We supply household products to a large appliance brand and renegotiate prices with it every year. It wants an entry-level robot floor cleaner that sweeps, vacuums and wipes hard floors, and that simply turns away from whatever it bumps into.

1. Volume is 200,000 a year. Factory cost should stay under US$5.50 without packaging, and we must offer 3% off each year. We therefore want bought parts that several makers sell.
2. It must clean a path at least 165 mm wide and reach past its own body, so that it can work along a skirting board.
3. It must take up dust, sugar and small crumbs, and wipe the floor in the same pass.
4. It must travel at 0.15 m/s or more, and free itself from walls and corners without help.
5. It must pass under furniture 60 mm off the floor. With everything fitted it must go into our 210 mm square carton.
6. Mass must be no more than 320 g.
7. It must run for 33 minutes on a charge. Charging is from the 5 V USB lead that we already buy, which has a 3.5 x 1.35 mm barrel plug, centre positive. The machine must not run while plugged in.
8. It must hold 10 g of dust. The user must be able to empty it and reach the filter without tools.
9. One control starts and stops it. That control must survive a 50 N push, and the top must survive a hand leaning on it with 100 N, wherever the hand lands.
10. Hair will wind into it. A jammed brush or wheel must not overheat anything.
11. Any battery must be certified to IEC 62133-2.

# The design

**What the numbers ask for**

1. *Load cases.* For the axle, a 100 N hand is worst over one of the two front wheels, which then takes about 83 N. The 50 N finger goes through the control into whatever carries the switch.
2. *Energy.* Two small motors draw about 0.85 A at 3.7 V, or 3.1 W. Over 0.55 h that is 1.7 Wh. A 14500 lithium cell of 500 mAh would hold 1.85 Wh, which leaves too little for ageing. I use a protected one of 700 mAh, which holds 2.6 Wh and weighs about 21 g. It lies across the base, its top 21.4 mm above the floor, which leaves height for the board and switch above it.

**Turning away without a controller**

3. *Steering.* Two driven wheels with a bumper, sensors and a processor would steer well. They would also add a motor, a programmed board and moving bumper parts to a US$5.50 product. I use one motor and a two-wheel turret that swivels freely about its vertical drive shaft. When the body is blocked, the drive torque turns the turret until the wheels find a free direction.
4. *Holding a heading.* Both wheels are fast on one axle, so they must scrub before the turret can turn. With about 1.1 N on the turret and a friction of 0.7, it holds its heading up to a pull of roughly 0.7 × 1.1 / 2 = 0.4 N. This is an estimate to be tested.
5. *Ratio.* A single-start worm drives 28 teeth, then 12 drive 28, then a 15-tooth bevel gear drives a 10-tooth pinion. That makes 43.6 to 1. At 10,500 rpm a 16 mm wheel turns at 241 rpm and runs at 0.20 m/s.
6. *Torque.* The motor gives 0.7 mN·m. With about half lost in the worm, 0.7 × 28 × 0.48 = 9.4 mN·m reaches the worm wheel. The brushes take about 2.7 of that, and the rest becomes about 16 mN·m at the drive shaft before spur losses. The turret begins to turn at 0.4 N × 8 mm × 1.5 = 4.8 mN·m. With both wheels scrubbing it takes 0.7 × 1.1 N × 12.2 mm = 9.4 mN·m, so the motor should manage it.
7. *Bearings.* The shafts run greased in moulded bores. The body rests on a nylon ring of 14 to 16 mm diameter, which sees 100 N / 47 mm² = 2.1 MPa on average, and more at its edge under a hand to one side, which the load test must cover. Ball bearings would add cost for nothing.

**Sweeping wider than the body**

8. *Brush places.* The body is 160 mm across. Two brushes stand 51 mm either side of centre, and their tip corners reach 40.5 mm, so the path is 183 mm. They turn inward. Their tips leave a 21 mm strip in the middle, which passes under the 46 mm wide inlet.
9. *Turret place.* The turret axis is 57.7 mm from each brush. Less 40.5 mm of brush and 15.9 mm of turning wheel, 1.3 mm remains.
10. *Brush drive.* The brushes share the drive motor. A gear train over the 48.8 mm to each brush would need several more wheels and would lock on hair. A round rubber belt spans it in one piece and slips. Pulleys of 8 and 18 mm give 167 rpm.

**Air, dirt and the lid**

11. *Fan.* A 40 mm impeller at 10,500 rpm has a tip speed of 22 m/s, so ρu² is 580 Pa. I count on about half, 300 Pa, and 1.1 l/s. The duct narrows to about 241 mm², which gives 4.6 m/s. That should lift dust, sugar and small crumbs, but not coarse grit.
12. *Chamber.* A removable bin means another moulding and a joint on the suction side. I make the dust chamber part of the top shell, under a snap-on lid. The inlet duct is one with its floor and rises to 25 mm, so the chamber has no joint below the duct's mouth.
13. *Filter.* A 40 mm felt disc sits over the fan's eye with about 10 cm² open. A soft ring with a pull tab holds it.

**A mop that the turret can pull**

14. If the cloth carried the rear weight, about 1.5 N, its drag at a friction of 0.4 would be 0.6 N. That exceeds the 0.4 N at which the turret gives up its heading. So two 19 mm idlers carry the rear. The 66 x 32 mm felt hangs by its front half, and its free tail is bent up 0.45 mm by the floor. It presses with about 0.1 N, to be tested.

**Making 200,000 a year**

- Base, rim, top, lid, button, fan cover, impeller and idlers: injection-moulded ABS, mostly 1.5 mm walls with about 1° of draft. The rim is separate so that the slides for vent and charging port stay out of the large top mould.
- Gears, gearbox, turret and pulleys: moulded acetal or nylon. From motor to wheels, meshing gears pair one with the other, which wears better than acetal on acetal. The two lightly loaded gears that drive the belts are both acetal.
- Shafts and pins: cold-headed C10C steel, knurled where pressed. The axle is made likewise, but of 42CrMo4, and is then hardened and tempered to yield at 900 MPa or more. Headed shoulders stop the gears, so no clips are needed.
- Tyres and filter ring: moulded TPE. Filter and mop: die-cut felt.
- Brush hubs: nylon moulded round bought tufts.
- Bought: two identical size 130 motors, cell, latching switch, socket, connectors, belts, hook-and-loop tape. Of the 21 screws, 19 are one size, 2.2 x 6.5.

**Cables**

Three red and black pairs run from the board to the cell, drive motor and fan motor. All lie on the base and none crosses to the upper shell. The fan's pair is pressed into three combs.

**Assembly and service**

1. Tape the cell into the base.
2. Build the gearbox: shafts with their gears, motor with worm, cover, output gears. Add the carrier, bevel gear, axle set and cap from below.
3. Screw in gearbox and board. Insert the brush pulleys and stretch on the belts.
4. Lay the sponge pad, press in the fan motor, plug in the leads and fit the button.
5. Screw the rim to the top, lower both, and close the body with six screws from below.
6. Press on the impeller while a pin through the base backs the motor shaft. Add fan cover, filter and ring.
7. Fit idlers, brushes, mop and lid.

The user lifts the lid by a nail notch, tips out the dirt and pulls off the filter ring. Each brush comes off with one screw.

**Check against the brief**

1. Cost: not costed. Parts, moulds and assembly, with the floor sensors, must be costed against US$5.50 before release. Where the 3% off each year is to come from has to be worked out too. The single drive motor, the absence of a processor, the plain bearings, the fixed chamber and the common screw serve it. Motors, cell and connectors are standard types.
2. Path of 165 mm: met for sweeping, 183 mm, reaching 11 mm past the body on each side.
3. Pick-up and wiping: to be tested. Suction is modest, and the mop wipes lightly, over only 66 mm of the path. A 165 mm cloth would be wider than the body: is a wiped strip of 66 mm enough for you?
4. Speed: met by calculation, 0.20 m/s. Escape from corners: to be tested.
5. Height of 60 mm: met, 51.2 mm over the button. Carton of 210 mm: met, 183 mm over the brushes.
6. Mass of 320 g: met, about 275 g estimated, which leaves 45 g for the floor sensors.
7. Run of 33 minutes: met by calculation, with the draw still to be measured. The run takes 0.85 A × 0.55 h = 0.47 Ah. A new cell of 500 mAh would last 0.5 Ah / 0.85 A = 35 minutes, and that thin margin would go as the cell ages. The cell of 700 mAh lasts 0.7 Ah / 0.85 A = 49 minutes when new, and about 40 when aged to 80% of its capacity. It must be a high-rate type, since both motors together take 2.8 A at the start, and may cost more. Charging: the socket takes your lead's 3.5 x 1.35 mm plug, and the charger its 5 V. The board's circuit has yet to show the centre contact as plus. No running while plugged in: met. The switch's control current passes a break contact in the socket, so a plug stops both motors.
8. Dust of 10 g: to be tested, in a chamber of about 80 cm³. Access without tools: met.
9. One control: met, the latching button starts and stops both motors. Finger of 50 N: the board sees about 42 MPa if its whole width shares the load (344 N·mm / 8.2 mm³), and FR4 stands several times that; the switch itself is to be tested. Hand of 100 N: to be tested, for the axle worst near one front wheel. Pressing 8 mm to the side of the turret's axis, it puts 100 N × 20.2 / 24.4 = 83 N on that wheel. The 1.6 mm axle end then sees 83 N × 2.6 mm / 0.40 mm³ = 540 MPa, which would bend the soft steel of the other shafts. The axle's hardened and tempered steel yields at 900 MPa, 1.7 times as much, at slightly more cost. Further out, the body tips until a brush hub grounds. The nylon bores that the axle turns in, the nylon ring that bears the body and the hubs must be load-tested. Still to be worked out before release are the lid, 1.5 mm of ABS over a chamber 75 mm wide, and the gear case's ears, by which the body hangs on the turret.
10. Jams: to be tested. Belts slip, and each motor has its own resettable fuse; the drive's trips by 1 A against a jammed draw of 1.5 A.
11. IEC 62133-2: to be shown by the cell's certificate.

Weak spot, still open: the brush hubs clear the floor by only 1.3 mm, so rugs and thresholds stop it. Must it cross them? If so, the hubs have to be raised, and so has the turret's cap, which clears the floor by 1.6 mm.

Safety near stairs: missed. It has nothing to sense a stair edge, and could fall on someone. Floor sensors under the body's edge must stop the drive motor in time, whichever way the turret drives. Their places, leads and circuit have to be worked out; their number and the stopping distance are to be tested, and they add cost.

The floor sensors are not yet in the model that follows, and hold up its release.

design.py (build123d, millimetres) builds the pieces and their assembly, and ends with product, the parts list, where each made piece names the folder of its shop programs. Its other words: bodies: what moves as one, the first standing still; joins: how the copies of a body hold; joints: a tree, each at 0 in the pose drawn; flexible: thin and springy; couples: gears, screws, belts and cables; followers: pushed along until they touch; rolls: how it runs on the floor; cables: drawn only; order: each copy with the way it comes from, and how far; show: about six seconds of the product at work; along: threaded on before the wire is fixed; pushed: stays until it is moved on; in_place: wound, tied or threaded where it sits; limbs: a latch, tab or flap that bends as part of its piece; yearly: how many are made in a year; spec: the ratings, loads, sizes and flows of such a product; turn: leaves its place by turning; drives: what moves each axis; tools: tool points with their payload. Part 1 of 2:

FILE: design.py
"""Bump-and-go floor sweeper: two side brushes, suction fan and mop pad. The front is +y; heights count from the floor."""

import math

from build123d import *


# Mouldings and fits
WALL = 1.5
DRAFT = 1.0  # degrees, on walls
RIB_DRAFT = 0.6  # degrees, on ribs, posts and bores
PLAY = 0.2  # between mouldings
LEAD_IN = 0.3
SHAFT_D = 2.0
PRESS_D = 1.96  # acetal or nylon bore on a knurled shaft, whose crests stand 0.2 over it
MOTOR_PRESS_D = 1.98  # bore on a motor's knurled shaft
MOTOR_PLAY = 0.15  # round a motor's can
RUN_D = 2.2  # moulded bore that a shaft turns in
JOURNAL_D, JOURNAL_RUN_D, THRUST_D = 3.0, 3.2, 5.6  # a stepped shaft's thick part, whose shoulders stop the gears; its bore; the faces round it
SCREW_D, SCREW_L = 2.2, 6.5  # ISO 7049 ST2.2
PILOT_D, CLEAR_D, POST_D, HEAD_ROOM_D = 1.7, 2.4, 4.8, 4.9

# Body
BELLY, SEAM, SHOULDER, RIM_TOP, LEDGE, DECK = 4.5, 12, 46.5, 49, 46.5, 50
FLOOR, SHELF = BELLY + WALL, LEDGE - WALL
BELLY_R, BODY_R, SHOULDER_R, LAND_R, RIM_IN_R, FLANGE_R, DECK_R = 77, 80, 79.1, 75, 74.3, 74, 70.5
SHELF_R = 72.8
NOTCH_ANGLE, NOTCH_BACK, NOTCH_FLARE = 7.5, 5.2, 17
NOTCH_TURNS = (NOTCH_ANGLE, 180 - NOTCH_ANGLE)
VENT_W, VENT_R, VENT_FOOT, VENT_SLIT = 39, 77, 33, 1.1
VENT_SLOTS, VENT_PITCH, VENT_SLOT_W, VENT_SLOT_Z = 7, 5.2, 2.8, (25, 47)
VENT_OPEN_TOP, VENT_GROOVE = 43, 0.8  # where the slots end inside, under the rim's shelf
TRIM_D, TRIM_L, TRIM_SINK = 1.4, 5, 0.5  # the two small screws in the groove
TRIM_SCREWS = [(0, 72.3), (0, -72.3)]
CASE_SCREWS = [(s * x, y) for x, y in ((40, 57), (69, -2), (34, -61)) for s in (1, -1)]
CASE_SEAT, CASE_BOSS_D = 34, 7.6
RIM_RIBS = (20, 44, 70, 110, 136, 160, 195, 215, 230, 255, 285, 310, 325, 345)  # degrees

# Lid and button
LID_W, LID_FRONT, LID_CORNER, LID_GAP = 97.6, 15.3, 12, 0.4
LID_STEP, LID_STEP_W = 4, 37
SKIRT = 1.3
TAB_X, TAB_W, TAB_L = 30, 10, 2.2
HOOK_Y, HOOK_W, HOOK_CATCH, HOOK_BARB, HOOK_RAMP = -38, 8, 34, 1.4, 45
HOOK_PRESS = 0.25  # the shut hook stays bent by this much, and is drawn straight, into its catch
CATCH_GAP = LID_GAP + (SHELF + 0.5 - HOOK_CATCH) * math.tan(math.radians(RIB_DRAFT))  # from the lid's side to the drafted catch's edge
HOOK_CREST = HOOK_CATCH - (HOOK_BARB - CATCH_GAP - HOOK_PRESS) / math.tan(math.radians(HOOK_RAMP))  # the ramp bears on its catch, and draws the lid down
HOOK_LAND, HOOK_ROOM = 0.4, 3.4
HOOK_SLOT = (HOOK_Y - HOOK_W / 2 - 2.6, HOOK_Y + HOOK_W / 2 + 0.4)  # longer behind, where the hook swings through
SEAL_RIB = (1, 2)  # from the chamber's mouth to the faces of the rib that lies on the lid's seat
LID_LIP_FOOT, LID_LIP_LEAD, MOUTH_LEAD, LEAD_ANGLE = 44, 0.8, 0.7, 30  # the chamfers that centre the lid
NAIL_W, NAIL_H = 36, 1.2
BUTTON_AT, BUTTON_D, BUTTON_TOP, SURROUND_D = (0, 30.5), 21, 51.2, 26
BUTTON_FLANGE, BUTTON_LIP, BUTTON_COLLAR = 44.9, 1.4, 46.5
SYMBOL_R, SYMBOL_W, SYMBOL_GAP, SYMBOL_DEEP = 7.4, 1.2, 76, 0.4

# Air path
INLET_Y, INLET_L, INLET_W, INLET_TOP, LIP = 1, 49, 12, 25, 3
DUCT_L, DUCT_W, DUCT_WALL, DUCT_SOCKET_TOP = 43.2, 6.2, 1.2, 8.5
BIN_W, BIN_FRONT, BIN_REAR, BIN_CORNERS, BIN_UNDER = 75, 9, -65, (8, 34), 9.5
FAN_AT, FAN_R, FAN_MOTOR_Z, FAN_TOP, OUTLET_W = (0, -37), 28, 34.8, 42.2, 34
SCROLL_FLOOR, FAN_LEDGE, FAN_SCREW_X, FAN_SHOULDER = 31, 0.8, 29.3, -44
FAN_SCREWS = [(s * FAN_SCREW_X, FAN_AT[1]) for s in (1, -1)]
IMPELLER_D, IMPELLER_Z, VANE_TOP, VANES, VANE_T = 40, 36.9, 41.5, 9, 1.2
FAN_COVER_T, EYE_D, COLLAR_D, GRILLE_BARS = 1.2, 24, 43, 4
FILTER_D, FILTER_OPEN_D, FILTER_T, FILTER_Z = 40, 38, 0.5, 45.3
COLLAR_TOP, BEAD, BEAD_H, BEAD_RAMP = FILTER_Z + 0.8 * FILTER_T, 0.3, 0.8, 0.6
PULL_TAB_W, PULL_TAB_REACH = 10, 32
CRADLE_TOP, CRUSH, ANVIL_D = 20, 0.04, 3  # the fan motor's cradle, the bite of its ribs, and the hole through which its shaft is backed for pressing
MOTOR_PAD_D, MOTOR_PAD_T, MOTOR_PAD_SINK = 10, 3, 0.5  # squeezed by a third

# Turret
TURRET_AT, WELL_D, WELL_TOP = (0, 56), 37, 19
WHEEL_D, WHEEL_W, WHEEL_SEAT_D, WHEEL_FLANGE, WHEEL_X, WHEEL_BORE = 16, 4.4, 12.6, 0.8, 9.6, 3.4
AXLE_L, AXLE_END_D, AXLE_COLLAR = 2 * (WHEEL_X + WHEEL_BORE), 1.6, 1
AXLE_Z, TYRE_STRETCH = WHEEL_D / 2, 0.03
CARRIER_D, CARRIER_W, CARRIER_L, CARRIER_ROOF, CARRIER_HUB = 33, 18.6, 28, 16.6, 14.7
CARRIER_FOOT, CAP_T = AXLE_Z - RUN_D / 2, 1.3
CAP_SCREWS = [(0, 10.8), (0, -10.8)]
BEVEL_MODULE, BEVEL_TEETH, PINION_TEETH, BEVEL_FACE = 0.8, 15, 10, 2.4

# Gearbox. Its frame: x along the motor, origin on the floor, under the worm's axis where it passes the worm wheel
MODULE, BACKLASH, SHIFT = 0.5, 0.1, 0.3
WORM_D, WORM_L, WORM_WHEEL_W, WORM_BACKLASH = 5, 10, 3, 0.3
WORM_WHEEL_TEETH, WORM_PINION_TEETH, DRIVE_TEETH, OUTPUT_TEETH = 28, 12, 28, 24
OUTPUT_X = MODULE * OUTPUT_TEETH / 2
OUTPUT_Y = TURRET_AT[1] - math.sqrt((MODULE * (WORM_PINION_TEETH + DRIVE_TEETH) / 2) ** 2 - OUTPUT_X**2)
WORM_CENTRES = (WORM_D + MODULE * WORM_WHEEL_TEETH) / 2
MOTOR_ANGLE, MOTOR_FACE, WORM_START = -35, 9.5, 2.2
GEARBOX = Location((OUTPUT_X, OUTPUT_Y, 0), MOTOR_ANGLE) * Location((0, WORM_CENTRES, 0))
GEAR_ROOM_X, GEAR_ROOM_Y, GEAR_ROOM_CORNER = -17.7, (-19.7, 4), 6.5
CASE_FLOOR, CASE_TOP, COVER_T = WELL_TOP + WALL, 32, 1.4
CASE_BEARING_TOP, COVER_BEARING_FOOT, COVER_BEARING_TOP = 22.3, 30.6, 35
DRIVE_GEAR_Z, DRIVE_GEAR_W, DRIVE_HUB_TOP, OUTPUT_TEETH_TOP = CASE_BEARING_TOP + 0.7, 3, 29, 36.6
COVER_SCREWS = [(12, 13.4), (20, -13.4), (-20.6, -4)]
MOUNT_SCREWS, EAR_W, EAR_RIB = [(21, 68), (-21, 44)], 9, (1.2, 4)
DRIVE_SHAFT_Z, DRIVE_SHAFT_L, OUTPUT_SHAFT_Z, OUTPUT_SHAFT_L = 10.2, 25.5, WELL_TOP, 21.2
DRIVE_JOURNAL = (CARRIER_HUB - PLAY, CASE_BEARING_TOP + PLAY)
OUTPUT_JOURNAL = (COVER_BEARING_FOOT - PLAY, CASE_TOP + COVER_T + PLAY)
GEAR_PIN_D, GEAR_PIN_L, GEAR_PIN_HEAD, GEAR_PIN_Z = 1.8, 13, (3.6, 0.8), 40.6

# Brushes
BRUSH_X, BRUSH_Y = 51, 29
BRUSHES = [(BRUSH_X, BRUSH_Y), (-BRUSH_X, BRUSH_Y)]
TUFTS, TUFT_TURN, TUFT_REACH, TUFT_TIP_W = 16, 9, 40, 12.5  # both brushes alike, with evenly spaced tufts
TUFT_W, TUFT_T, TUFT_Z, TUFT_DROOP, TUFT_TIP_T, STRANDS = 2.8, 1.3, 3.9, 10, 1.1, 9
TUFT_ROOT, TUFT_HEAD, TUFT_NECK = 1.8, (2.1, 0.6), 0.3
HUB_D, HUB_Z, HUB_TOP, HUB_RING, HUB_SEAT = 26, 1.3, 9.5, 3.4, 3.5
HUB_BOSS_TOP = 11.5
RECESS_D, RECESS_TOP, TOWER_TOP = 36, 12, 35.5
SPINDLE_D, SPINDLE_FLATS, FLATS_TOP = 6, 4.5, 9
BELT_D, BELT_Z, SMALL_PULLEY_D, LARGE_PULLEY_D, PULLEY_HALF = 1.2, 38.6, 8, 18, 1.8
BELT_CENTRES = math.hypot(BRUSH_X - OUTPUT_X, BRUSH_Y - OUTPUT_Y)
BELT_ANGLE = math.degrees(math.atan2(BRUSH_Y - OUTPUT_Y, BRUSH_X - OUTPUT_X))

# Idlers and mop
IDLERS, IDLER_D, IDLER_W, IDLER_BAY, IDLER_PIN_L = [(49.5, -34), (-49.5, -34)], 19, 7, (10, 24), 18
IDLER_Z, PIN_GRIP = IDLER_D / 2, 0.04  # the pin's knurled ends bite further into the slot
# The mop hangs by its front half from sloping seats in the belly, 0.9 clear of the floor. Its free tail is its own spring, and is drawn
# straight, MOP_PRESS into the floor. Bent up by that, it wipes with about 0.1 N: the idlers keep the weight, and the turret can pull it
MOP_FRONT, MOP_L, MOP_W, MOP_T, MOP_CORNER = -15, 66, 32, 2, 1.5
MOP_HELD, MOP_SLOPE, MOP_PRESS = 16, 5, 0.45
MOP_Z = MOP_W * math.sin(math.radians(MOP_SLOPE)) - MOP_PRESS
MOP = Location((0, MOP_FRONT, MOP_Z), (MOP_SLOPE, 0, 0))
PATCH_L, PATCH_W, PATCH_T, PATCH_X = 20, 14, 1.5, 23  # hook-and-loop tape, 3 thick when mated
PATCHES = [(s * PATCH_X, -MOP_HELD / 2) for s in (1, -1)]

# Electrics
MOTOR_D, MOTOR_FLATS, MOTOR_L, MOTOR_CAP, MOTOR_TABS, MOTOR_TAB_X = 20.1, 15.1, 25, 5, 3, 6.6  # size 130
MOTOR_SHAFT_L, MOTOR_BOSS_D, MOTOR_BOSS_H, MOTOR_REAR_D, MOTOR_REAR_H = 9, 6.1, 1.6, 10, 2.3
IMPELLER_TOP = FAN_MOTOR_Z + MOTOR_SHAFT_L
WORM_Z = CASE_FLOOR + MOTOR_FLATS / 2
CELL_D, CELL_L, CELL_Y, CLIP_X = 14.4, 52, 22, 15  # size 14500, protected and sleeved
CELL_TAPE = (24, 10, 1)
CELL_Z = FLOOR + CELL_TAPE[2] + CELL_D / 2
BOARD_Z, BOARD_T = 26.4, 1.6
BOARD_TOP = BOARD_Z + BOARD_T
BOARD_OUTLINE = [(15, 15), (15, 36), (-36, 36), (-45, 23.8), (-57, 23.8), (-60, 26.5), (-72.5, 26.5), (-72.5, 15)]
BOARD_SCREWS, BOARD_PEG = [(10.5, 32.3), (-57, 18.3)], (-20, 32.5)
SWITCH_W, SWITCH_H, SWITCH_OUT, SWITCH_STEM, SWITCH_TRAVEL, SWITCH_LOCK = 8.5, 8.2, 12.5, 3.3, 2.5, 1.5
SWITCH_PINS, SWITCH_HOLE = [(x, y) for y in (-2.5, 2.5) for x in (-2.5, 0, 2.5)], 0.9
SOCKET_AT, SOCKET_TURN, SOCKET_FRONT, SOCKET_AXIS, SOCKET_PORT_D = (-62.4, 21), -90, 10.8, 3.6, 8.5  # for a 3.5 x 1.35 plug
SOCKET_TABS, SOCKET_SLOT = [(0, 0, 0), (0, -5, 0), (3.3, -2.5, 90)], (2, 0.8)
# Connectors: pitch, hole in the board, the header's size, its pocket, and the height with the plug in
JST_PH, JST_XH = (2, 0.8, (5.9, 4.5, 6), (4.9, 3.5), 8), (2.5, 1, (7.4, 5.75, 7), (6, 4.3), 9.8)
HEADERS = {"cell": ((-32, 19), JST_XH), "fan": ((-22, 19), JST_PH), "drive": ((9, 19), JST_PH)}
LAMP_AT, LAMP_HOLE_Y, LAMP_HOLE_D = (-69.5, 25.3), 27.3, 2
WIRE_D, COMB_PITCH, COMB_TOP = 1.1, 2.1, 8.6
LEAD_COMBS = [((0, -19), 90), ((-14, -9.5), 180), ((-INLET_L / 2 - 4, 3), 90)]  # where the fan's leads are held, and the way they run there


def lean(height, angle=RIB_DRAFT):
    """How far a drafted face moves over that height."""
    return abs(height) * math.tan(math.radians(angle))


def polar(r, degrees):
    return r * math.cos(math.radians(degrees)), r * math.sin(math.radians(degrees))


def along_x(x, y, z, way=1):
    """A place whose z axis points along x."""
    return Location((x, y, z), (0, 90 * way, 0))


def in_gearbox(x, y):
    """A place on the base, in the gearbox's frame."""
    p = (GEARBOX.inverse() * Location((x, y, 0))).position
    return p.X, p.Y


def drafted(sketch, wide, narrow, angle=DRAFT, mode=Mode.ADD):
    """Extrudes a sketch from the height where it is widest to the height where it is narrowest."""
    solids = []
    for face in sketch.faces():
        face = face if face.normal_at().Z > 0 else -face
        solid = Solid.extrude_taper(face, (0, 0, abs(narrow - wide)), angle) if angle else Solid.extrude(face, (0, 0, abs(narrow - wide)))
        solids.append((solid if narrow > wide else solid.mirror(Plane.XY)).moved(Location((0, 0, wide))))
    if mode != Mode.PRIVATE:
        add(solids, mode=mode)
    return solids[0]


def revolved(*profile, mode=Mode.ADD):
    """Revolves a profile of (radius, height) points about z."""
    solid = Solid.revolve(Face(Wire.make_polygon([(r, 0, z) for r, z in profile])), 360, Axis.Z)
    if mode != Mode.PRIVATE:
        add(solid, mode=mode)
    return solid


def post(d, start, end, angle=0, mode=Mode.ADD):
    """A round post or hole of diameter d at its end, drafted wider toward its start."""
    return revolved((0, start), (d / 2 + lean(end - start, angle), start), (d / 2, end), (0, end), mode=mode)


def bore(d, mouth, end):
    """A straight hole with a lead-in at its mouth."""
    inward = math.copysign(LEAD_IN, end - mouth)
    revolved((0, mouth), (d / 2 + LEAD_IN, mouth), (d / 2, mouth + inward), (d / 2, end), (0, end), mode=Mode.SUBTRACT)


def pilot(mouth, end):
    """The drafted hole that a tapping screw cuts its thread in."""
    r, inward = PILOT_D / 2, math.copysign(LEAD_IN, end - mouth)
    revolved((0, mouth), (r + LEAD_IN, mouth), (r, mouth + inward), (r - lean(end - mouth, RIB_DRAFT), end), (0, end), mode=Mode.SUBTRACT)


def oblong(x0, x1, y0, y1, corner=0):
    with BuildSketch() as outline:
        with Locations(((x0 + x1) / 2, (y0 + y1) / 2)):
            Rectangle(abs(x1 - x0), abs(y1 - y0))
        if corner:
            fillet(outline.vertices(), corner)
    return outline.sketch


def disc(d, flats=None):
    """A circle, with two flats that face y if their distance is given."""
    with BuildSketch() as outline:
        Circle(d / 2)
        if flats:
            Rectangle(d + 1, flats, mode=Mode.INTERSECT)
    return outline.sketch


def slot(length, width):
    with BuildSketch() as outline:
        SlotOverall(length, width)
    return outline.sketch


def duct_outline(grow=0):
    """The inlet duct's bore at its foot."""
    return slot(DUCT_L + 2 * grow, DUCT_W + 2 * grow)


def notch_outline(grow=0):
    """The flared side notch at shoulder height, on the +x axis."""
    back, mouth = FLANGE_R - grow, BODY_R + 4
    half = NOTCH_BACK / 2 + 0.75 * grow
    wide = half + lean(mouth - back, NOTCH_FLARE)
    with BuildSketch() as outline:
        Polygon((back, -half), (mouth, -wide), (mouth, wide), (back, half), align=None)
    return outline.sketch


def lid_outline(grow=0, radius=None):
    """The lid's plan: stepped in front, and cut off behind by a circle about the body's centre."""
    half, front, inner = LID_W / 2 + grow, LID_FRONT + grow, LID_STEP_W / 2 - 0.4 * grow
    side = [(inner, front - LID_STEP), (inner + LID_STEP, front), (half, front), (half, -BODY_R)]
    with BuildSketch() as outline:
        Polygon(*side[::-1], *[(-x, y) for x, y in side], align=None)
        fillet([v for v in outline.vertices() if abs(v.X) > half - 0.1 and v.Y > 0], LID_CORNER + grow)
        fillet([v for v in outline.vertices() if abs(v.X) < inner + LID_STEP + 0.1], 1.5)
        Circle(radius or DECK_R + grow, mode=Mode.INTERSECT)
    return outline.sketch


def bin_outline(grow=0):
    """The dust chamber's mouth."""
    with BuildSketch() as outline:
        add(oblong(-BIN_W / 2 - grow, BIN_W / 2 + grow, BIN_REAR - grow, BIN_FRONT + grow))
        fillet(outline.vertices().group_by(Axis.Y)[-1], BIN_CORNERS[0] + grow)
        fillet(outline.vertices().group_by(Axis.Y)[0], BIN_CORNERS[1] + grow)
    return outline.sketch


def fan_outline(grow=0):
    """The fan housing, before the chamber's wall trims it: half round in front, with shoulders that meet that wall bluntly."""
    with BuildSketch() as outline:
        with Locations((0, FAN_AT[1] - FAN_R / 2)):
            SlotCenterToCenter(FAN_R, 2 * (FAN_R + grow), rotation=90)
        add(oblong(-BIN_W, BIN_W, -BIN_W - FAN_R, FAN_SHOULDER + grow))
        fillet([v for v in outline.vertices() if abs(v.X) < BIN_W / 2 and v.Y < FAN_AT[1] - 1], 3 - grow)
    return outline.sketch


def flank(teeth, module, shift=0, backlash=BACKLASH):
    """One involute flank, 20 degrees, as (radius, angle from the tooth's middle): root, then three points up to the tip."""
    pitch = module * teeth / 2
    base, root, tip = pitch * math.cos(math.radians(20)), pitch - module * (1.25 - shift), pitch + module * (1 + shift)
    involute = lambda r: math.tan(math.acos(base / r)) - math.acos(base / r)
    half = (module * (math.pi / 2 + 2 * shift * math.tan(math.radians(20))) - backlash / 2) / (2 * pitch) + involute(pitch)
    start = max(base, root + 0.2 * module)
    curve = [(r, math.degrees(half - involute(r))) for r in (start, (start + tip) / 2, tip)]
    return [(root, curve[0][1] + math.degrees(0.08 * module / root)), *curve]


def toothed(teeth, side):
    """A wheel's outline from one flank; a tooth points along +x."""
    edges = []
    for k in range(teeth):
        up, down = ([polar(r, 360 * k / teeth + way * a) for r, a in side] for way in (-1, 1))
        following = polar(side[0][0], 360 * (k + 1) / teeth - side[0][1])
        edges += [Edge.make_line(*up[:2]), Edge.make_three_point_arc(*up[1:]), Edge.make_line(up[3], down[3])]
        edges += [Edge.make_three_point_arc(*down[:0:-1]), Edge.make_line(down[1], down[0]), Edge.make_line(down[0], following)]
    return Face(Wire(edges))


def spur(teeth, shift=0, backlash=BACKLASH):
    return toothed(teeth, flank(teeth, MODULE, shift, backlash))


def bevel_flank(teeth, mate, shift):
    """A bevel tooth's flank at its large end, as (radius, angle, height over the apex)."""
    cone = math.atan2(teeth, mate)
    pitch_z, virtual = BEVEL_MODULE * mate / 2, teeth / math.cos(cone)
    return [(r * math.cos(cone), a / math.cos(cone), pitch_z - (r - BEVEL_MODULE * virtual / 2) * math.sin(cone)) for r, a in flank(virtual, BEVEL_MODULE, shift, 1.5 * BACKLASH)]


def bevel_front(teeth, mate, shift):
    """The height of a bevel gear's small end over its apex."""
    return bevel_flank(teeth, mate, shift)[-1][2] * (1 - 2 * BEVEL_FACE / (BEVEL_MODULE * math.hypot(teeth, mate)))


def bevel_teeth(teeth, mate, shift):
    """Straight bevel teeth that run to an apex at the origin. Gives the height of their back, and their outer radius."""
    side = bevel_flank(teeth, mate, shift)
    front, back, outer = bevel_front(teeth, mate, shift), side[0][2], side[-1][0]
    loft([toothed(teeth, [(r * level / z, a) for r, a, z in side]).moved(Location((0, 0, level))) for level in (front, back)], ruled=True)
    post(2 * outer - 0.1, 0, back + 1, mode=Mode.INTERSECT)
    return back, outer


def belt_groove(pitch_d, rim_r):
    """Profile points of a vee groove for the round belt, from below."""
    floor_r = (pitch_d - BELT_D) / 2
    half = 0.35 * BELT_D
    wide = half + lean(rim_r - floor_r, 20)
    return (rim_r, BELT_Z - wide), (floor_r, BELT_Z - half), (floor_r, BELT_Z + half), (rim_r, BELT_Z + wide)


def make_base():
    bay_w, bay_l = IDLER_BAY
    with BuildPart() as arch:
        drafted(oblong(-bay_w / 2 - WALL, bay_w / 2 + WALL, -bay_l / 2 - WALL, bay_l / 2 + WALL), FLOOR - 0.5, IDLER_D + 1.3 + WALL)
        fillet(arch.edges().group_by(Axis.Z)[-1].filter_by(Axis.X), 8 + WALL)
    with BuildPart() as bay:
        drafted(oblong(-bay_w / 2, bay_w / 2, -bay_l / 2, bay_l / 2), BELLY - 0.5, IDLER_D + 1.3)
        fillet(bay.edges().group_by(Axis.Z)[-1].filter_by(Axis.X), 8)
    with BuildPart() as rib:
        drafted(oblong(BELLY_R - 5, BODY_R - WALL - PLAY - 0.1, -0.6, 0.6), FLOOR - 0.5, SEAM + 3, RIB_DRAFT)
        revolved((BELLY_R - 5, FLOOR - 0.5), (BELLY_R - 0.5, FLOOR - 0.5), (BODY_R - 1, SEAM), (BODY_R - 1, SEAM + 1.5), (BODY_R - 2.5, SEAM + 3), (BELLY_R - 1, SEAM + 3), mode=Mode.INTERSECT)
    with BuildPart() as notch_wall:
        drafted(notch_outline(WALL - lean(SHOULDER - BELLY, RIB_DRAFT)), FLOOR - 0.5, SEAM)
        revolved((0, BELLY), (BELLY_R - 0.5, BELLY), (BODY_R - 0.5, SEAM), (0, SEAM), mode=Mode.INTERSECT)
    with BuildPart() as saddle:  # open upward; the cell is taped down between two of them
        r = CELL_D / 2
        with BuildSketch(Plane.YZ):
            side = [(r + 1.5, FLOOR - 0.5), (r + 1.3, CELL_Z + 4), (r + LEAD_IN, CELL_Z + 4), (r, CELL_Z)]
            Polygon(*side, *[(-y, z) for y, z in side[::-1]], align=None)
            with Locations((0, CELL_Z)):
                Circle(r, mode=Mode.SUBTRACT)
        extrude(amount=2, both=True)
        drafted(oblong(-0.8, 0.8, -CELL_D, CELL_D), FLOOR - 0.5, CELL_Z + 5, RIB_DRAFT, Mode.INTERSECT)
    with BuildPart() as base:
        revolved((0, BELLY), (BELLY_R, BELLY), (BODY_R - 0.05, SEAM - WALL), (BODY_R, SEAM), (BODY_R - WALL - 0.1, SEAM), (BODY_R - WALL - 0.2, SEAM - WALL + 0.3), (BELLY_R - 1, FLOOR), (0, FLOOR))
        for turn in NOTCH_TURNS:
            with Locations(Rot(Z=turn)):
                add(notch_wall.part)
                drafted(notch_outline(), SHOULDER, BELLY - 1, RIB_DRAFT, Mode.SUBTRACT)
        with Locations(*[Rot(Z=turn) for turn in RIM_RIBS]):  # ribs that centre the rim
            add(rib.part)
        with Locations(TURRET_AT):  # turret well
            r = WELL_D / 2
            revolved((0, LIP), (r + WALL - 0.3, LIP), (r + WALL - 0.1, BELLY + 0.5), (r + WALL - 0.35, WELL_TOP), (0, WELL_TOP))
            post(WELL_D - 2 * lean(WELL_TOP - LIP), LIP, WELL_TOP, RIB_DRAFT, Mode.SUBTRACT)
        with Locations(*BRUSHES):  # brush recess and spindle tower
            r = RECESS_D / 2
            revolved((0, FLOOR - 0.5), (r + 0.7, FLOOR - 0.5), (r - 0.8, RECESS_TOP + WALL), (0, RECESS_TOP + WALL))
            revolved((0, BELLY), (r - 0.5, BELLY), (r - 2, RECESS_TOP), (0, RECESS_TOP), mode=Mode.SUBTRACT)
            post(SPINDLE_D + 2.7, RECESS_TOP + 1, TOWER_TOP, RIB_DRAFT)
            post(SPINDLE_D + 0.25 - 2 * lean(TOWER_TOP - RECESS_TOP), TOWER_TOP, RECESS_TOP, RIB_DRAFT, Mode.SUBTRACT)
            bore(SPINDLE_D + 0.25, TOWER_TOP, TOWER_TOP - 0.5)
        with Locations((0, INLET_Y)):  # inlet lip, bell mouth, and the socket in which the chamber's duct stands on the floor
            drafted(slot(INLET_L, INLET_W), BELLY + 0.5, LIP)
            drafted(slot(INLET_L, INLET_W), FLOOR - 0.5, DUCT_SOCKET_TOP)
            drafted(duct_outline(DUCT_WALL + PLAY + 0.6), DUCT_SOCKET_TOP, FLOOR, math.degrees(math.atan(0.6 / (DUCT_SOCKET_TOP - FLOOR))), Mode.SUBTRACT)
            flare = (INLET_W - DUCT_W) / 2 - WALL
            drafted(duct_outline(flare), LIP, FLOOR, math.degrees(math.atan(flare / (FLOOR - LIP))), Mode.SUBTRACT)
        add(patch_seats(WALL))
        add(patch_seats(), mode=Mode.SUBTRACT)
        with Locations(*IDLERS):  # wheel arch, and a slot that the pin is pressed into
            add(arch.part)
            reach = IDLER_PIN_L / 2 + PLAY
            drafted(oblong(-reach - WALL, reach + WALL, -RUN_D / 2 - WALL, RUN_D / 2 + WALL), FLOOR - 0.5, IDLER_Z + SHAFT_D / 2 + WALL)
            add(bay.part, mode=Mode.SUBTRACT)
            add(pin_slot(), mode=Mode.SUBTRACT)
        with Locations(*CASE_SCREWS):
            post(CASE_BOSS_D, FLOOR - 0.5, CASE_SEAT + WALL + 1.2, RIB_DRAFT)
            post(HEAD_ROOM_D, BELLY, CASE_SEAT, RIB_DRAFT, Mode.SUBTRACT)
            post(CLEAR_D, CASE_SEAT, CASE_SEAT + WALL, mode=Mode.SUBTRACT)
            post(POST_D + PLAY, CASE_SEAT + WALL + 1.2, CASE_SEAT + WALL, 10, Mode.SUBTRACT)
        for places, top in ((MOUNT_SCREWS, WELL_TOP), (BOARD_SCREWS[:1], BOARD_Z)):
            with Locations(*places):
                post(POST_D, FLOOR - 0.5, top, RIB_DRAFT)
                pilot(top, FLOOR + 1)
        with Locations(BOARD_SCREWS[1]):
            post(POST_D, RECESS_TOP + 1, BOARD_Z, RIB_DRAFT)
            pilot(BOARD_Z, RECESS_TOP + WALL)
        with Locations(BOARD_PEG):
            post(3.4, FLOOR - 0.5, BOARD_Z, RIB_DRAFT)
            post(CLEAR_D - 2 * PLAY, BOARD_Z, BOARD_TOP + 0.6, 3)
        with Locations((CLIP_X, CELL_Y), (-CLIP_X, CELL_Y)):
            add(saddle.part)
        for s in (1, -1):  # the cell's end stops
            drafted(oblong(s * (CELL_L / 2 + PLAY), s * (CELL_L / 2 + PLAY + 1.2), CELL_Y - 4, CELL_Y + 4), FLOOR - 0.5, CELL_Z - 3, RIB_DRAFT)
        with Locations(*[Location(at, way) for at, way in LEAD_COMBS]), GridLocations(0, COMB_PITCH, 1, 3):  # combs that the fan's leads are pressed into
            drafted(oblong(-2, 2, -0.55, 0.55), FLOOR - 0.5, COMB_TOP, RIB_DRAFT)
        with Locations(FAN_AT):
            add(fan_cradle())
            post(MOTOR_PAD_D + 2 * PLAY, FLOOR, FLOOR - MOTOR_PAD_SINK, DRAFT, Mode.SUBTRACT)
            post(ANVIL_D, BELLY, FLOOR, mode=Mode.SUBTRACT)
    return base.part


def patch_seats(grow=0):
    """The two pockets in the belly whose sloping roofs carry the mop's hook tape."""
    half_l, half_w, roof = PATCH_L / 2 + 0.5 + grow, PATCH_W / 2 + 0.7 + grow, MOP_T + 2 * PATCH_T
    with BuildPart() as seats:
        with Locations(*[(x, (MOP * Pos(x, y, roof)).position.Y) for x, y in PATCHES]):
            drafted(oblong(-half_l, half_l, -half_w, half_w, 1 + grow), BELLY + grow / 2, BIN_UNDER + 1)
        split(bisect_by=Plane(MOP * Pos(0, 0, roof + grow)), keep=Keep.BOTTOM)
    return seats.part


def fan_cradle():
    """The fan motor's cup: six ribs nip its can, and two slits let its leads out."""
    gap, rib_d = 0.5, 1.6
    flat, round_side = (MOTOR_FLATS + rib_d) / 2 - CRUSH, (MOTOR_D + rib_d) / 2 - CRUSH
    with BuildPart() as cradle:
        drafted(disc(MOTOR_D + 2 * (gap + WALL), MOTOR_FLATS + 2 * (gap + WALL)), FLOOR - 0.5, CRADLE_TOP, RIB_DRAFT)
        drafted(disc(MOTOR_D + 2 * gap, MOTOR_FLATS + 2 * gap), CRADLE_TOP, FLOOR - 0.5, RIB_DRAFT, Mode.SUBTRACT)
        with Locations(*[(x, s * flat) for x in (-3, 3) for s in (1, -1)], (round_side, 0), (-round_side, 0)):
            revolved((0, FLOOR - 0.5), (rib_d / 2, FLOOR - 0.5), (rib_d / 2, CRADLE_TOP - 2), (0.2, CRADLE_TOP - 0.2), (0, CRADLE_TOP - 0.2))
        with Locations((MOTOR_TAB_X, 0), (-MOTOR_TAB_X, 0)):
            drafted(oblong(-1.3, 1.3, 3, MOTOR_D), CRADLE_TOP, FLOOR - 0.5, RIB_DRAFT, Mode.SUBTRACT)
    return cradle.part


def pin_slot():
    """The funnelled slot that grips an idler's pin, along x."""
    r = (SHAFT_D - PIN_GRIP) / 2
    with BuildPart() as funnel:
        with BuildSketch(Plane.YZ):
            Polygon((-1.4, BELLY), (1.4, BELLY), (r, IDLER_Z - 1.2), (r, IDLER_Z), (-r, IDLER_Z), (-r, IDLER_Z - 1.2), align=None)
            with Locations((0, IDLER_Z)):
                Circle(r)
        extrude(amount=IDLER_PIN_L, both=True)
        drafted(oblong(-IDLER_PIN_L / 2 - PLAY, IDLER_PIN_L / 2 + PLAY, -3, 3), BELLY, IDLER_Z + 2, mode=Mode.INTERSECT)
    return funnel.part


def vent_slots():
    """The exhaust slots, tapered toward the inside. They run up to the rim's edge, at the last as grooves."""
    low, high = VENT_SLOT_Z
    with BuildPart() as slots:
        with GridLocations(VENT_PITCH, 0, VENT_SLOTS, 1):
            drafted(oblong(-VENT_SLOT_W / 2 - 0.1, VENT_SLOT_W / 2 + 0.1, low, high, 0.6), BODY_R + 2, VENT_R - 4)
    with BuildPart() as vent:
        add(slots.part.rotate(Axis.X, 90))
        post(2 * (VENT_R - VENT_GROOVE), VENT_OPEN_TOP, DECK, mode=Mode.SUBTRACT)
    return vent.part


def side_ports():
    """The openings for the charging plug and its lamp in the left side."""
    port = post(SOCKET_PORT_D, BODY_R + 2, FLANGE_R - 0.5, DRAFT, Mode.PRIVATE)
    peephole = post(LAMP_HOLE_D, BODY_R + 2, DECK_R + 1, DRAFT, Mode.PRIVATE)
    return [port.moved(along_x(0, SOCKET_AT[1], BOARD_TOP + SOCKET_AXIS, -1)), peephole.moved(along_x(0, LAMP_HOLE_Y, BOARD_TOP + 0.8, -1))]


def make_rim():
    inside, under = BODY_R - WALL - 0.1, SHELF - WALL
    with BuildPart() as notch_wall:
        drafted(notch_outline(WALL), SHELF, SEAM, RIB_DRAFT)
        drafted(notch_outline(WALL - 0.2), SHELF, RIM_TOP, RIB_DRAFT)
        revolved((0, SEAM), (BODY_R - 0.5, SEAM), (SHOULDER_R - 0.5, SHOULDER - 0.3), (LAND_R, RIM_TOP - 0.5), (LAND_R, SHELF - 0.5), (0, SHELF - 0.5), mode=Mode.INTERSECT)
    with BuildPart() as vent_wall:
        revolved((BODY_R - 1, VENT_FOOT - 2), (SHOULDER_R - 0.5, SHOULDER - 0.3), (LAND_R, RIM_TOP - 1), (LAND_R, under + 0.5), (VENT_R - WALL - 0.1, under + 0.5), (VENT_R - WALL + 0.1, VENT_FOOT + 2.2))
        drafted(oblong(-VENT_W / 2 - WALL, VENT_W / 2 + WALL, -BODY_R - 2, -DECK_R + 2), RIM_TOP, VENT_FOOT - 3, mode=Mode.INTERSECT)
    with BuildPart() as vent_recess:
        revolved((BODY_R, VENT_FOOT - 0.6), (BODY_R, DECK), (VENT_R - 0.1, DECK), (VENT_R + 0.1, VENT_FOOT + 3))
        revolved((FLANGE_R, SHELF), (RIM_IN_R + VENT_SLIT, SHELF), (RIM_IN_R + VENT_SLIT + 0.1, DECK), (FLANGE_R, DECK))
        drafted(oblong(-VENT_W / 2 - 0.1, VENT_W / 2 + 0.1, -BODY_R - 2, -DECK_R + 2), DECK, VENT_FOOT - 1, mode=Mode.INTERSECT)
    with BuildPart() as rim:
        revolved((BODY_R, SEAM), (SHOULDER_R, SHOULDER), (LAND_R, RIM_TOP), (RIM_IN_R + 0.15, RIM_TOP), (RIM_IN_R, SHELF), (SHELF_R, SHELF), (SHELF_R, under), (RIM_IN_R + WALL, under), (RIM_IN_R + WALL + 0.1, SHOULDER + 0.1), (SHOULDER_R - WALL - 0.1, SHOULDER - 0.9), (inside, SEAM))
        for turn in NOTCH_TURNS:
            with Locations(Rot(Z=turn)):
                add(notch_wall.part)
                drafted(notch_outline(lean(DECK - SHOULDER)), DECK, SEAM - 1, RIB_DRAFT, Mode.SUBTRACT)
        add(vent_wall.part)
        add(vent_recess.part, mode=Mode.SUBTRACT)
        add(vent_slots(), mode=Mode.SUBTRACT)
        add(side_ports(), mode=Mode.SUBTRACT)
        with Locations(*TRIM_SCREWS):  # lugs for the small screws
            post(3.4, SHELF, SHELF - TRIM_L + 0.4, DRAFT)
            post(0.8 * TRIM_D, SHELF, SHELF - TRIM_L, mode=Mode.SUBTRACT)
    return rim.part


def outlet_window():
    """The gap in the chamber's rear wall through which the fan blows."""
    return drafted(oblong(-OUTLET_W / 2, OUTLET_W / 2, BIN_REAR - 3, BIN_REAR + 4.5), BIN_UNDER - 1, FAN_TOP - 1.3, RIB_DRAFT, Mode.PRIVATE)


def tab_windows():
    """The pockets under the deck for the lid's tabs."""
    with BuildPart() as windows:
        with Locations((TAB_X, LID_FRONT), (-TAB_X, LID_FRONT)):
            drafted(oblong(-TAB_W / 2 - 0.4, TAB_W / 2 + 0.4, -0.2, TAB_L + 1), SHELF - 1, DECK - WALL - 0.4)
    return windows.part


def make_top():
    under, reach = DECK - WALL, LID_W / 2 + LID_GAP
    with BuildPart() as fan_housing:
        drafted(fan_outline(lean(FAN_TOP - BIN_UNDER, DRAFT)), BIN_UNDER + 0.5, FAN_TOP)
        with Locations(*FAN_SCREWS):  # the screw posts stand outside the air channel
            post(POST_D, BIN_UNDER + 0.5, FAN_TOP, RIB_DRAFT)
        drafted(bin_outline(0.7), LEDGE, BIN_UNDER, mode=Mode.INTERSECT)
    with BuildPart() as scroll:  # a deep channel round the impeller; behind it is left a ledge for the cover
        drafted(fan_outline(-WALL + 0.2), FAN_TOP, SCROLL_FLOOR)
        drafted(bin_outline(-FAN_LEDGE), LEDGE, BIN_UNDER, mode=Mode.INTERSECT)
        with Locations(FAN_AT):
            post(IMPELLER_D, SCROLL_FLOOR, FAN_MOTOR_Z + WALL - 0.2, DRAFT, Mode.SUBTRACT)
    with BuildPart() as motor_room:
        drafted(fan_outline(-WALL + lean(FAN_TOP - BIN_UNDER, DRAFT)), BIN_UNDER, SCROLL_FLOOR - WALL)
        drafted(bin_outline(-FAN_LEDGE), BIN_UNDER, SCROLL_FLOOR, mode=Mode.INTERSECT)
    with BuildSketch() as tongue:  # the volute's cut-off
        with BuildLine():
            ThreePointArc(*[(FAN_AT[0] + x, FAN_AT[1] + y) for x, y in (polar(24.3, -3), polar(23, -28), polar(22.2, -55))])
            offset(amount=0.7)
        make_face()
        add(oblong(24, FAN_R - 0.5, FAN_AT[1] - 2.2, FAN_AT[1] - 0.4))
    with BuildPart() as top:
        revolved((0, DECK), (DECK_R - 0.5, DECK), (DECK_R - 0.1, DECK - 0.4), (DECK_R, LEDGE), (FLANGE_R, LEDGE), (FLANGE_R, SHELF), (DECK_R - WALL, SHELF), (DECK_R - WALL - 0.1, under), (0, under))
        drafted(lid_outline(LID_GAP + WALL, DECK_R - 0.7), under + 0.5, SHELF)  # the lid's seat
        with Locations(*CASE_SCREWS):
            post(POST_D, under + 0.5, CASE_SEAT + WALL, RIB_DRAFT)
            pilot(CASE_SEAT + WALL, SHELF - 0.5)
        revolved((DECK_R, LEDGE), (FLANGE_R + 1, LEDGE), (FLANGE_R + 1, DECK), (DECK_R - 0.1, DECK), (DECK_R - 0.1, DECK - 0.4), mode=Mode.SUBTRACT)
        drafted(lid_outline(LID_GAP + 0.05, FLANGE_R - 1), DECK, LEDGE, mode=Mode.SUBTRACT)
        drafted(bin_outline(WALL), SHELF + 0.5, BIN_UNDER)  # dust chamber
        for s in (1, -1):  # exhaust baffles
            drafted(oblong(s * (OUTLET_W / 2 + 0.2), s * (OUTLET_W / 2 + WALL + 0.5), BIN_REAR + 5, -DECK_R + 0.7), SHELF + 0.5, SEAM + 4, RIB_DRAFT)
        drafted(bin_outline(), LEDGE, BIN_UNDER + WALL, mode=Mode.SUBTRACT)
        drafted(bin_outline(MOUTH_LEAD), LEDGE, SHELF, LEAD_ANGLE, Mode.SUBTRACT)
        with Locations((0, INLET_Y)):  # the inlet duct is one with the chamber's floor, and runs down to the base's bell mouth
            drafted(duct_outline(DUCT_WALL + 0.2), BIN_UNDER + 0.5, INLET_TOP, RIB_DRAFT)
            drafted(duct_outline(DUCT_WALL + lean(BIN_UNDER + 0.5 - FLOOR, DRAFT)), BIN_UNDER + 0.5, FLOOR)
            drafted(duct_outline(), FLOOR, INLET_TOP, RIB_DRAFT, Mode.SUBTRACT)
        add(fan_housing.part)
        add(scroll.part, mode=Mode.SUBTRACT)
        add(motor_room.part, mode=Mode.SUBTRACT)
        add(outlet_window(), mode=Mode.SUBTRACT)
        drafted(tongue.sketch, SCROLL_FLOOR - 0.3, FAN_TOP, RIB_DRAFT)
        with Locations(*FAN_SCREWS):
            pilot(FAN_TOP, SCROLL_FLOOR)
        with Locations(FAN_AT):  # seat for the size 130 motor: its face bears under the roof, and its boss is centred in it
            drafted(slot(2 * FAN_SCREW_X + 2.8, 2.8), BIN_UNDER, SCROLL_FLOOR - WALL, RIB_DRAFT, Mode.SUBTRACT)
            post(IMPELLER_D - 2 * WALL, SCROLL_FLOOR - WALL, FAN_MOTOR_Z, DRAFT, Mode.SUBTRACT)
            mouth, funnel = FAN_MOTOR_Z - 4, 0.7
            drafted(disc(MOTOR_D + 4, MOTOR_FLATS + 4), FAN_MOTOR_Z + 0.5, mouth, RIB_DRAFT)
            opening = 2 * (MOTOR_PLAY + funnel)
            drafted(disc(MOTOR_D + opening, MOTOR_FLATS + opening), mouth, FAN_MOTOR_Z, math.degrees(math.atan(funnel / (FAN_MOTOR_Z - mouth))), Mode.SUBTRACT)
            bore(MOTOR_BOSS_D + 0.1, FAN_MOTOR_Z, FAN_MOTOR_Z + WALL)
        for s in (1, -1):
            drafted(oblong(s * reach, s * (reach + WALL), HOOK_SLOT[0] - 1, HOOK_SLOT[1] + 2), SHELF + 0.5, HOOK_CATCH, RIB_DRAFT)  # catch for the lid's hook
            drafted(oblong(s * (reach - HOOK_ROOM), s * (reach + 0.05), *HOOK_SLOT), SHELF, LEDGE, 0, Mode.SUBTRACT)
        add(tab_windows(), mode=Mode.SUBTRACT)
        with Locations(BUTTON_AT):  # dished surround and guide collar
            r = BUTTON_D / 2 + 0.35
            revolved((0, under + 0.5), (SURROUND_D / 2 + 1, under + 0.5), (r + WALL, BUTTON_COLLAR), (0, BUTTON_COLLAR))
            revolved((0, DECK), (SURROUND_D / 2, DECK), (r + 0.5, DECK - 0.9), (r, DECK - 1.6), (r, BUTTON_COLLAR), (0, BUTTON_COLLAR), mode=Mode.SUBTRACT)
        with Locations(*TRIM_SCREWS):
            post(TRIM_D + 0.2, SHELF, LEDGE, mode=Mode.SUBTRACT)
            post(2 * TRIM_D, LEDGE, LEDGE - TRIM_SINK, mode=Mode.SUBTRACT)
    return top.part


def nail_notch():
    """Where a fingernail goes under the lid's rear edge."""
    return drafted(oblong(-NAIL_W / 2, NAIL_W / 2, -DECK_R - 1, -DECK_R + 4.5), LEDGE - 1, LEDGE + NAIL_H, 5, Mode.PRIVATE)


def make_lid():
    under, side = DECK - WALL, LID_W / 2
    with BuildPart() as hook:
        crest = HOOK_CREST
        root, tip = crest + (HOOK_BARB - 0.1) / math.tan(math.radians(HOOK_RAMP)), crest - 3.2
        with BuildSketch(Plane.XZ):
            Polygon((side - SKIRT, LEDGE + 0.5), (side - SKIRT + 0.2, tip), (side - 0.1, tip), (side + HOOK_BARB, crest - HOOK_LAND), (side + HOOK_BARB, crest), (side + 0.1, root), (side, LEDGE), (side - 0.2, LEDGE + 0.5), align=None)
        extrude(amount=HOOK_W, both=True)
        drafted(oblong(0, LID_W, -HOOK_W / 2, HOOK_W / 2), LEDGE + 0.5, tip - 1, mode=Mode.INTERSECT)
    with BuildPart() as lid:
        drafted(lid_outline(), LEDGE, DECK)
        chamfer(lid.faces().sort_by(Axis.Z)[-1].edges(), 0.25)
        drafted(lid_outline(-SKIRT), LEDGE, under, mode=Mode.SUBTRACT)
        add(nail_notch(), mode=Mode.SUBTRACT)
        drafted(bin_outline(SEAL_RIB[1] + 0.05), under + 0.5, LEDGE)  # sealing rib: it lies on the seat all round, inside the notch and the slots
        drafted(bin_outline(SEAL_RIB[0]), LEDGE, under, mode=Mode.SUBTRACT)
        knee = LID_LIP_FOOT + LID_LIP_LEAD / math.tan(math.radians(LEAD_ANGLE))
        drafted(bin_outline(lean(under + 0.5 - knee, DRAFT) - PLAY), under + 0.5, knee)  # centring lip
        drafted(bin_outline(-PLAY), knee, LID_LIP_FOOT, LEAD_ANGLE)
        drafted(bin_outline(-PLAY - SKIRT), LID_LIP_FOOT, under, RIB_DRAFT, Mode.SUBTRACT)
        with Locations((TAB_X, LID_FRONT), (-TAB_X, LID_FRONT)):
            drafted(oblong(-TAB_W / 2, TAB_W / 2, -0.8, TAB_L), LEDGE, under - 0.5, 3)
        with Locations(Location((0, HOOK_Y, 0)), Location((0, HOOK_Y, 0), 180)):
            add(hook.part)
    return lid.part


def make_button():
    r, under, stem_top = BUTTON_D / 2, BUTTON_TOP - WALL - 0.2, BOARD_TOP + SWITCH_OUT
    with BuildSketch() as symbol:
        SlotArc(Edge.make_circle(SYMBOL_R, start_angle=90 + SYMBOL_GAP / 2, end_angle=450 - SYMBOL_GAP / 2), SYMBOL_W)
        with Locations((0, 0.7 * SYMBOL_R)):
            SlotOverall(SYMBOL_R, SYMBOL_W, rotation=90)
    with BuildPart() as button:
        revolved((0, BUTTON_TOP), (r - 0.1, BUTTON_TOP), (r, BUTTON_FLANGE + 1), (r + BUTTON_LIP, BUTTON_FLANGE + 1), (r + BUTTON_LIP, BUTTON_FLANGE), (r - 1.2, BUTTON_FLANGE), (r - 1.3, under), (0, under))
        fillet(button.faces().sort_by(Axis.Z)[-1].edges(), 0.7)
        drafted(symbol.sketch, BUTTON_TOP, BUTTON_TOP - SYMBOL_DEEP, 0, Mode.SUBTRACT)
        half, outer = SWITCH_STEM / 2 - 0.02, SWITCH_STEM / 2 + 1.15
        drafted(oblong(-outer, outer, -outer, outer, 0.8), under + 0.5, stem_top - 1.6, RIB_DRAFT)  # plunger on the switch's square stem
        drafted(oblong(-half, half, -half, half), stem_top - 1.6, stem_top, 0, Mode.SUBTRACT)
        post(SWITCH_STEM - 0.4, stem_top, under, RIB_DRAFT, Mode.SUBTRACT)
    return button.part


def make_fan_cover():
    top = FAN_TOP + FAN_COVER_T
    with BuildPart() as cover:
        drafted(fan_outline(), top, FAN_TOP)
        drafted(bin_outline(-0.25), top, FAN_TOP, mode=Mode.INTERSECT)
        with Locations(*FAN_SCREWS):
            post(POST_D + 0.6, top, FAN_TOP, DRAFT)
            post(CLEAR_D, FAN_TOP, top, mode=Mode.SUBTRACT)
        with Locations(FAN_AT):
            r, seat, clear = COLLAR_D / 2, FILTER_D / 2 + 0.1, FILTER_OPEN_D / 2  # collar, grooved for the filter ring's bead; the room in it feeds the eye from the whole filter
            revolved((clear, top), (r - BEAD, top), (r - BEAD, top + BEAD_H), (r, top + BEAD_H + BEAD_RAMP), (r, COLLAR_TOP - 2 * LEAD_IN), (r - LEAD_IN, COLLAR_TOP), (seat, COLLAR_TOP), (seat, FILTER_Z), (clear, FILTER_Z))
            post(EYE_D, FAN_TOP, top, mode=Mode.SUBTRACT)
            with PolarLocations(0, GRILLE_BARS, angular_range=180):  # grille under the filter
                drafted(oblong(-clear - 0.5, clear + 0.5, -0.5, 0.5), top - 0.5, FILTER_Z, 0)
            post(8.4, top - 0.5, FILTER_Z)
            post(6, top - 0.5, FILTER_Z, mode=Mode.SUBTRACT)
            r = FAN_R - WALL - 0.1
            with Locations(Rot(Z=35), Rot(Z=90), Rot(Z=145)):  # lugs that locate it in the housing
                drafted(oblong(r - 1.2, r, -1.5, 1.5), FAN_TOP + 0.5, FAN_TOP - 1.2, 3)
    return cover.part


def make_filter():  # thin, open polyester felt
    with BuildPart() as felt:
        extrude(disc(FILTER_D), FILTER_T)
    return felt.part


def make_filter_ring():
    r, foot = COLLAR_D / 2, FAN_TOP + FAN_COVER_T
    with BuildPart() as ring:
        bead = [(r, foot + BEAD_H + BEAD_RAMP), (r - BEAD, foot + BEAD_H), (r - BEAD, foot + BEAD_RAMP)]  # ramped both ways
        revolved((r, foot), (r + 1.2, foot), (r + 1.3, COLLAR_TOP), (r + 1.2, COLLAR_TOP + 1), (FILTER_OPEN_D / 2, COLLAR_TOP + 1), (FILTER_OPEN_D / 2, COLLAR_TOP), (r, COLLAR_TOP), *bead)
        with BuildSketch(Plane.XY.offset(COLLAR_TOP)) as tab:  # pull tab, out over the chamber
            add(oblong(-PULL_TAB_W / 2, PULL_TAB_W / 2, r - 1, PULL_TAB_REACH))
            fillet(tab.vertices().group_by(Axis.Y)[-1], 4)
        extrude(amount=1)
    return ring.part

def make_impeller():
    r = IMPELLER_D / 2
    with BuildSketch() as vane:  # curved back against the turning
        SlotArc(Edge.make_three_point_arc(polar(0.42 * r, 0), polar(0.7 * r, -22), polar(r - 0.8, -48)), VANE_T)
    with BuildPart() as impeller:
        post(IMPELLER_D, IMPELLER_Z, IMPELLER_Z + 1)
        with PolarLocations(0, VANES):
            drafted(vane.sketch, IMPELLER_Z + 0.5, VANE_TOP)
        post(4.4, IMPELLER_Z + 0.5, IMPELLER_TOP, 3)  # the hub is pressed down until the ram meets the shaft's end
        bore(MOTOR_PRESS_D, IMPELLER_Z, IMPELLER_TOP)
    return impeller.part


def make_motor_pad():  # sponge ring that keeps the fan motor pressed up into its seat
    with BuildPart() as pad:
        with BuildSketch():
            Circle(MOTOR_PAD_D / 2)
            Circle(ANVIL_D / 2, mode=Mode.SUBTRACT)
        extrude(amount=MOTOR_PAD_T)
    return pad.part


def gear_room(grow=0):
    return oblong(GEAR_ROOM_X - grow, MOTOR_FACE - WALL + grow, GEAR_ROOM_Y[0] - grow, GEAR_ROOM_Y[1] + grow)


def case_outline(grow, *ears):
    """The gearbox's plan: gear room and motor pocket with their walls, and round ears (place, diameter)."""
    with BuildSketch() as outline:
        add(gear_room(grow))
        fillet([v for v in outline.vertices() if v.X < 0 or v.Y < 0], GEAR_ROOM_CORNER + grow)
        add(motor_pocket(grow))
        for place, d in ears:
            with Locations(place):
                Circle(d / 2)
    return outline.sketch


def motor_pocket(grow=0):
    return oblong(MOTOR_FACE - grow, MOTOR_FACE + MOTOR_L + grow, -MOTOR_D / 2 - grow, MOTOR_D / 2 + grow)


def make_gear_case():
    swivel, output = in_gearbox(*TURRET_AT), in_gearbox(OUTPUT_X, OUTPUT_Y)
    mounts, opening = [in_gearbox(*p) for p in MOUNT_SCREWS], lean(CASE_TOP - CASE_FLOOR)
    with BuildSketch() as room:
        add(gear_room(opening))
        fillet([v for v in room.vertices() if v.X < 0 or v.Y < 0], GEAR_ROOM_CORNER)
    rib_t, rib_h = EAR_RIB
    with BuildSketch() as bridge:
        SlotCenterPoint(swivel, mounts[0], EAR_W)
    with BuildSketch() as trough:
        SlotCenterPoint(swivel, mounts[0], EAR_W - 2 * rib_t)
    with BuildPart() as case:
        ears = [(swivel, WELL_D + 2 * WALL), *[(p, POST_D + 1) for p in COVER_SCREWS]]
        drafted(case_outline(WALL + 0.3, *ears), WELL_TOP, CASE_FLOOR, 0)
        drafted(bridge.sketch, WELL_TOP, CASE_FLOOR + rib_h, RIB_DRAFT)  # ribbed ears, by which the body hangs on the turret
        drafted(trough.sketch, CASE_FLOOR + rib_h, CASE_FLOOR, RIB_DRAFT, Mode.SUBTRACT)
        drafted(case_outline(WALL + 0.1), CASE_FLOOR, CASE_TOP, RIB_DRAFT)
        with Locations(*COVER_SCREWS):
            post(POST_D, CASE_FLOOR, CASE_TOP, RIB_DRAFT)
            pilot(CASE_TOP, CASE_FLOOR)
        drafted(room.sketch, CASE_TOP, CASE_FLOOR, RIB_DRAFT, Mode.SUBTRACT)
        drafted(motor_pocket(opening + MOTOR_PLAY), CASE_TOP, CASE_FLOOR, RIB_DRAFT, Mode.SUBTRACT)
        with BuildSketch(Plane.YZ.offset(MOTOR_FACE - WALL - 0.5)):  # fork for the motor's boss
            r = (MOTOR_BOSS_D + PLAY) / 2
            with Locations((0, WORM_Z)):
                Circle(r)
            Polygon((-r, WORM_Z), (r, WORM_Z), (r + 0.3, CASE_TOP), (-r - 0.3, CASE_TOP), align=None)
        extrude(amount=WALL + 1, mode=Mode.SUBTRACT)
        rear = MOTOR_FACE + MOTOR_L  # gap for its rear bearing and terminals
        drafted(oblong(rear - 1, rear + 3, -MOTOR_TAB_X - 1.6, MOTOR_TAB_X + 1.6), CASE_TOP, WORM_Z - MOTOR_REAR_D / 2 - 0.4, mode=Mode.SUBTRACT)
        with Locations(swivel):  # pilot in the turret well
            r = WELL_D / 2 - 0.3
            revolved((r - 1.2, WELL_TOP), (r, WELL_TOP), (r, WELL_TOP - 0.6), (r - LEAD_IN, WELL_TOP - 1), (r - 1.2, WELL_TOP - 1))
        for place, d in ((swivel, JOURNAL_RUN_D), (output, RUN_D)):  # the shafts' lower bearings
            with Locations(place):
                post(d + 2.6, CASE_FLOOR, CASE_BEARING_TOP, DRAFT)
                bore(d, CASE_BEARING_TOP, WELL_TOP)
        with Locations(*mounts):
            post(CLEAR_D, WELL_TOP, CASE_FLOOR, mode=Mode.SUBTRACT)
    return case.part


def rear_boss_notch():
    """The gap in the gear cover over the motor's rear bearing."""
    rear, half = MOTOR_FACE + MOTOR_L, MOTOR_REAR_D / 2
    return drafted(oblong(rear - 1, rear + 3, -half, half), CASE_TOP, WORM_Z + half + 0.4, 5, Mode.PRIVATE)


def make_gear_cover():
    top, crown = CASE_TOP + COVER_T, CASE_FLOOR + MOTOR_FLATS
    with BuildPart() as hump:
        drafted(motor_pocket(WALL), CASE_TOP + 0.5, crown + COVER_T, 2)
        chamfer(hump.edges().group_by(Axis.Z)[-1].filter_by(Axis.X), 3.3)
    with BuildPart() as hollow:
        drafted(motor_pocket(MOTOR_PLAY + lean(crown - CASE_TOP, 2)), CASE_TOP, crown, 2)
        chamfer(hollow.edges().group_by(Axis.Z)[-1].filter_by(Axis.X), 2.7)
    with BuildPart() as cover:
        drafted(case_outline(WALL + 0.1, *[(p, POST_D + 1) for p in COVER_SCREWS]), CASE_TOP, top, 0)
        add(hump.part)
        add(hollow.part, mode=Mode.SUBTRACT)
        add(rear_boss_notch(), mode=Mode.SUBTRACT)
        low, high = GEAR_ROOM_Y
        for lug in (oblong(GEAR_ROOM_X, GEAR_ROOM_X + 1.2, -10, -6), oblong(-4, 0, low, low + 1.2), oblong(-10.5, -6.5, high - 1.2, high)):
            drafted(lug, CASE_TOP + 0.5, CASE_TOP - 1.4, 3)
        with Locations(in_gearbox(*TURRET_AT)):  # the shafts' upper bearings
            post(RUN_D + 2.4, top, COVER_BEARING_TOP, DRAFT)
            bore(RUN_D, CASE_TOP, COVER_BEARING_TOP)
        with Locations(in_gearbox(OUTPUT_X, OUTPUT_Y)):
            post(THRUST_D, CASE_TOP, COVER_BEARING_FOOT, DRAFT)
            bore(JOURNAL_RUN_D, COVER_BEARING_FOOT, top)
        with Locations(in_gearbox(-OUTPUT_X, OUTPUT_Y)):  # boss in which the second output gear's pin bottoms
            post(4.2, CASE_TOP + 0.5, GEAR_PIN_Z - GEAR_PIN_L - 1.2, DRAFT)
            bore(GEAR_PIN_D - 0.03, top, GEAR_PIN_Z - GEAR_PIN_L)
        with Locations(*COVER_SCREWS):
            post(CLEAR_D, CASE_TOP, top, mode=Mode.SUBTRACT)
    return cover.part


def make_worm():  # one start, right-handed
    lead, root, tip = math.pi * MODULE, WORM_D / 2 - 1.25 * MODULE, WORM_D / 2 + MODULE
    mesh = MOTOR_FACE - WORM_START
    first = mesh - lead * math.ceil(mesh / lead + 1)
    half = lambda r: lead / 4 + (r - WORM_D / 2) * math.tan(math.radians(20)) + BACKLASH / 4
    with BuildPart() as turn:
        with BuildLine() as helix:
            Helix(lead, lead, WORM_D / 2)
        with BuildSketch(Plane.XZ):
            Polygon((root, -half(root)), (tip + 0.1, -half(tip + 0.1)), (tip + 0.1, half(tip + 0.1)), (root, half(root)), align=None)
        sweep(path=helix.wire(), is_frenet=True)
    with BuildPart() as worm:
        Cylinder(tip, WORM_L, rotation=(0, 0, 45), align=(Align.CENTER, Align.CENTER, Align.MIN))
        for k in range(math.ceil((WORM_L - first) / lead) + 1):
            with Locations((0, 0, first + k * lead)):
                add(turn.part, mode=Mode.SUBTRACT)
        bore(MOTOR_PRESS_D, 0, WORM_L)
    return worm.part


def make_worm_wheel():  # with the pinion of the second stage
    low, high = WORM_Z - WORM_WHEEL_W / 2, WORM_Z + WORM_WHEEL_W / 2
    with BuildPart() as wheel:
        drafted(spur(WORM_WHEEL_TEETH, backlash=WORM_BACKLASH), low, high, 0)
        post(MODULE * (WORM_WHEEL_TEETH - 7), high, high - 1.2, DRAFT, Mode.SUBTRACT)
        drafted(spur(WORM_PINION_TEETH, SHIFT), CASE_BEARING_TOP + PLAY, low, 0)
        post(THRUST_D - 0.6, low, OUTPUT_JOURNAL[0], DRAFT)
        bore(PRESS_D, OUTPUT_JOURNAL[0], CASE_FLOOR)
    return wheel.part


def make_drive_gear():
    low, high = DRIVE_GEAR_Z, DRIVE_GEAR_Z + DRIVE_GEAR_W
    with BuildPart() as gear:
        drafted(spur(DRIVE_TEETH, -SHIFT), low, high, 0)
        post(MODULE * (DRIVE_TEETH - 8), high, high - 1.2, DRAFT, Mode.SUBTRACT)
        post(3.9, low, DRIVE_HUB_TOP, RIB_DRAFT)
        post(THRUST_D, low, DRIVE_JOURNAL[1], DRAFT)
        bore(PRESS_D, DRIVE_JOURNAL[1], DRIVE_HUB_TOP)
    return gear.part
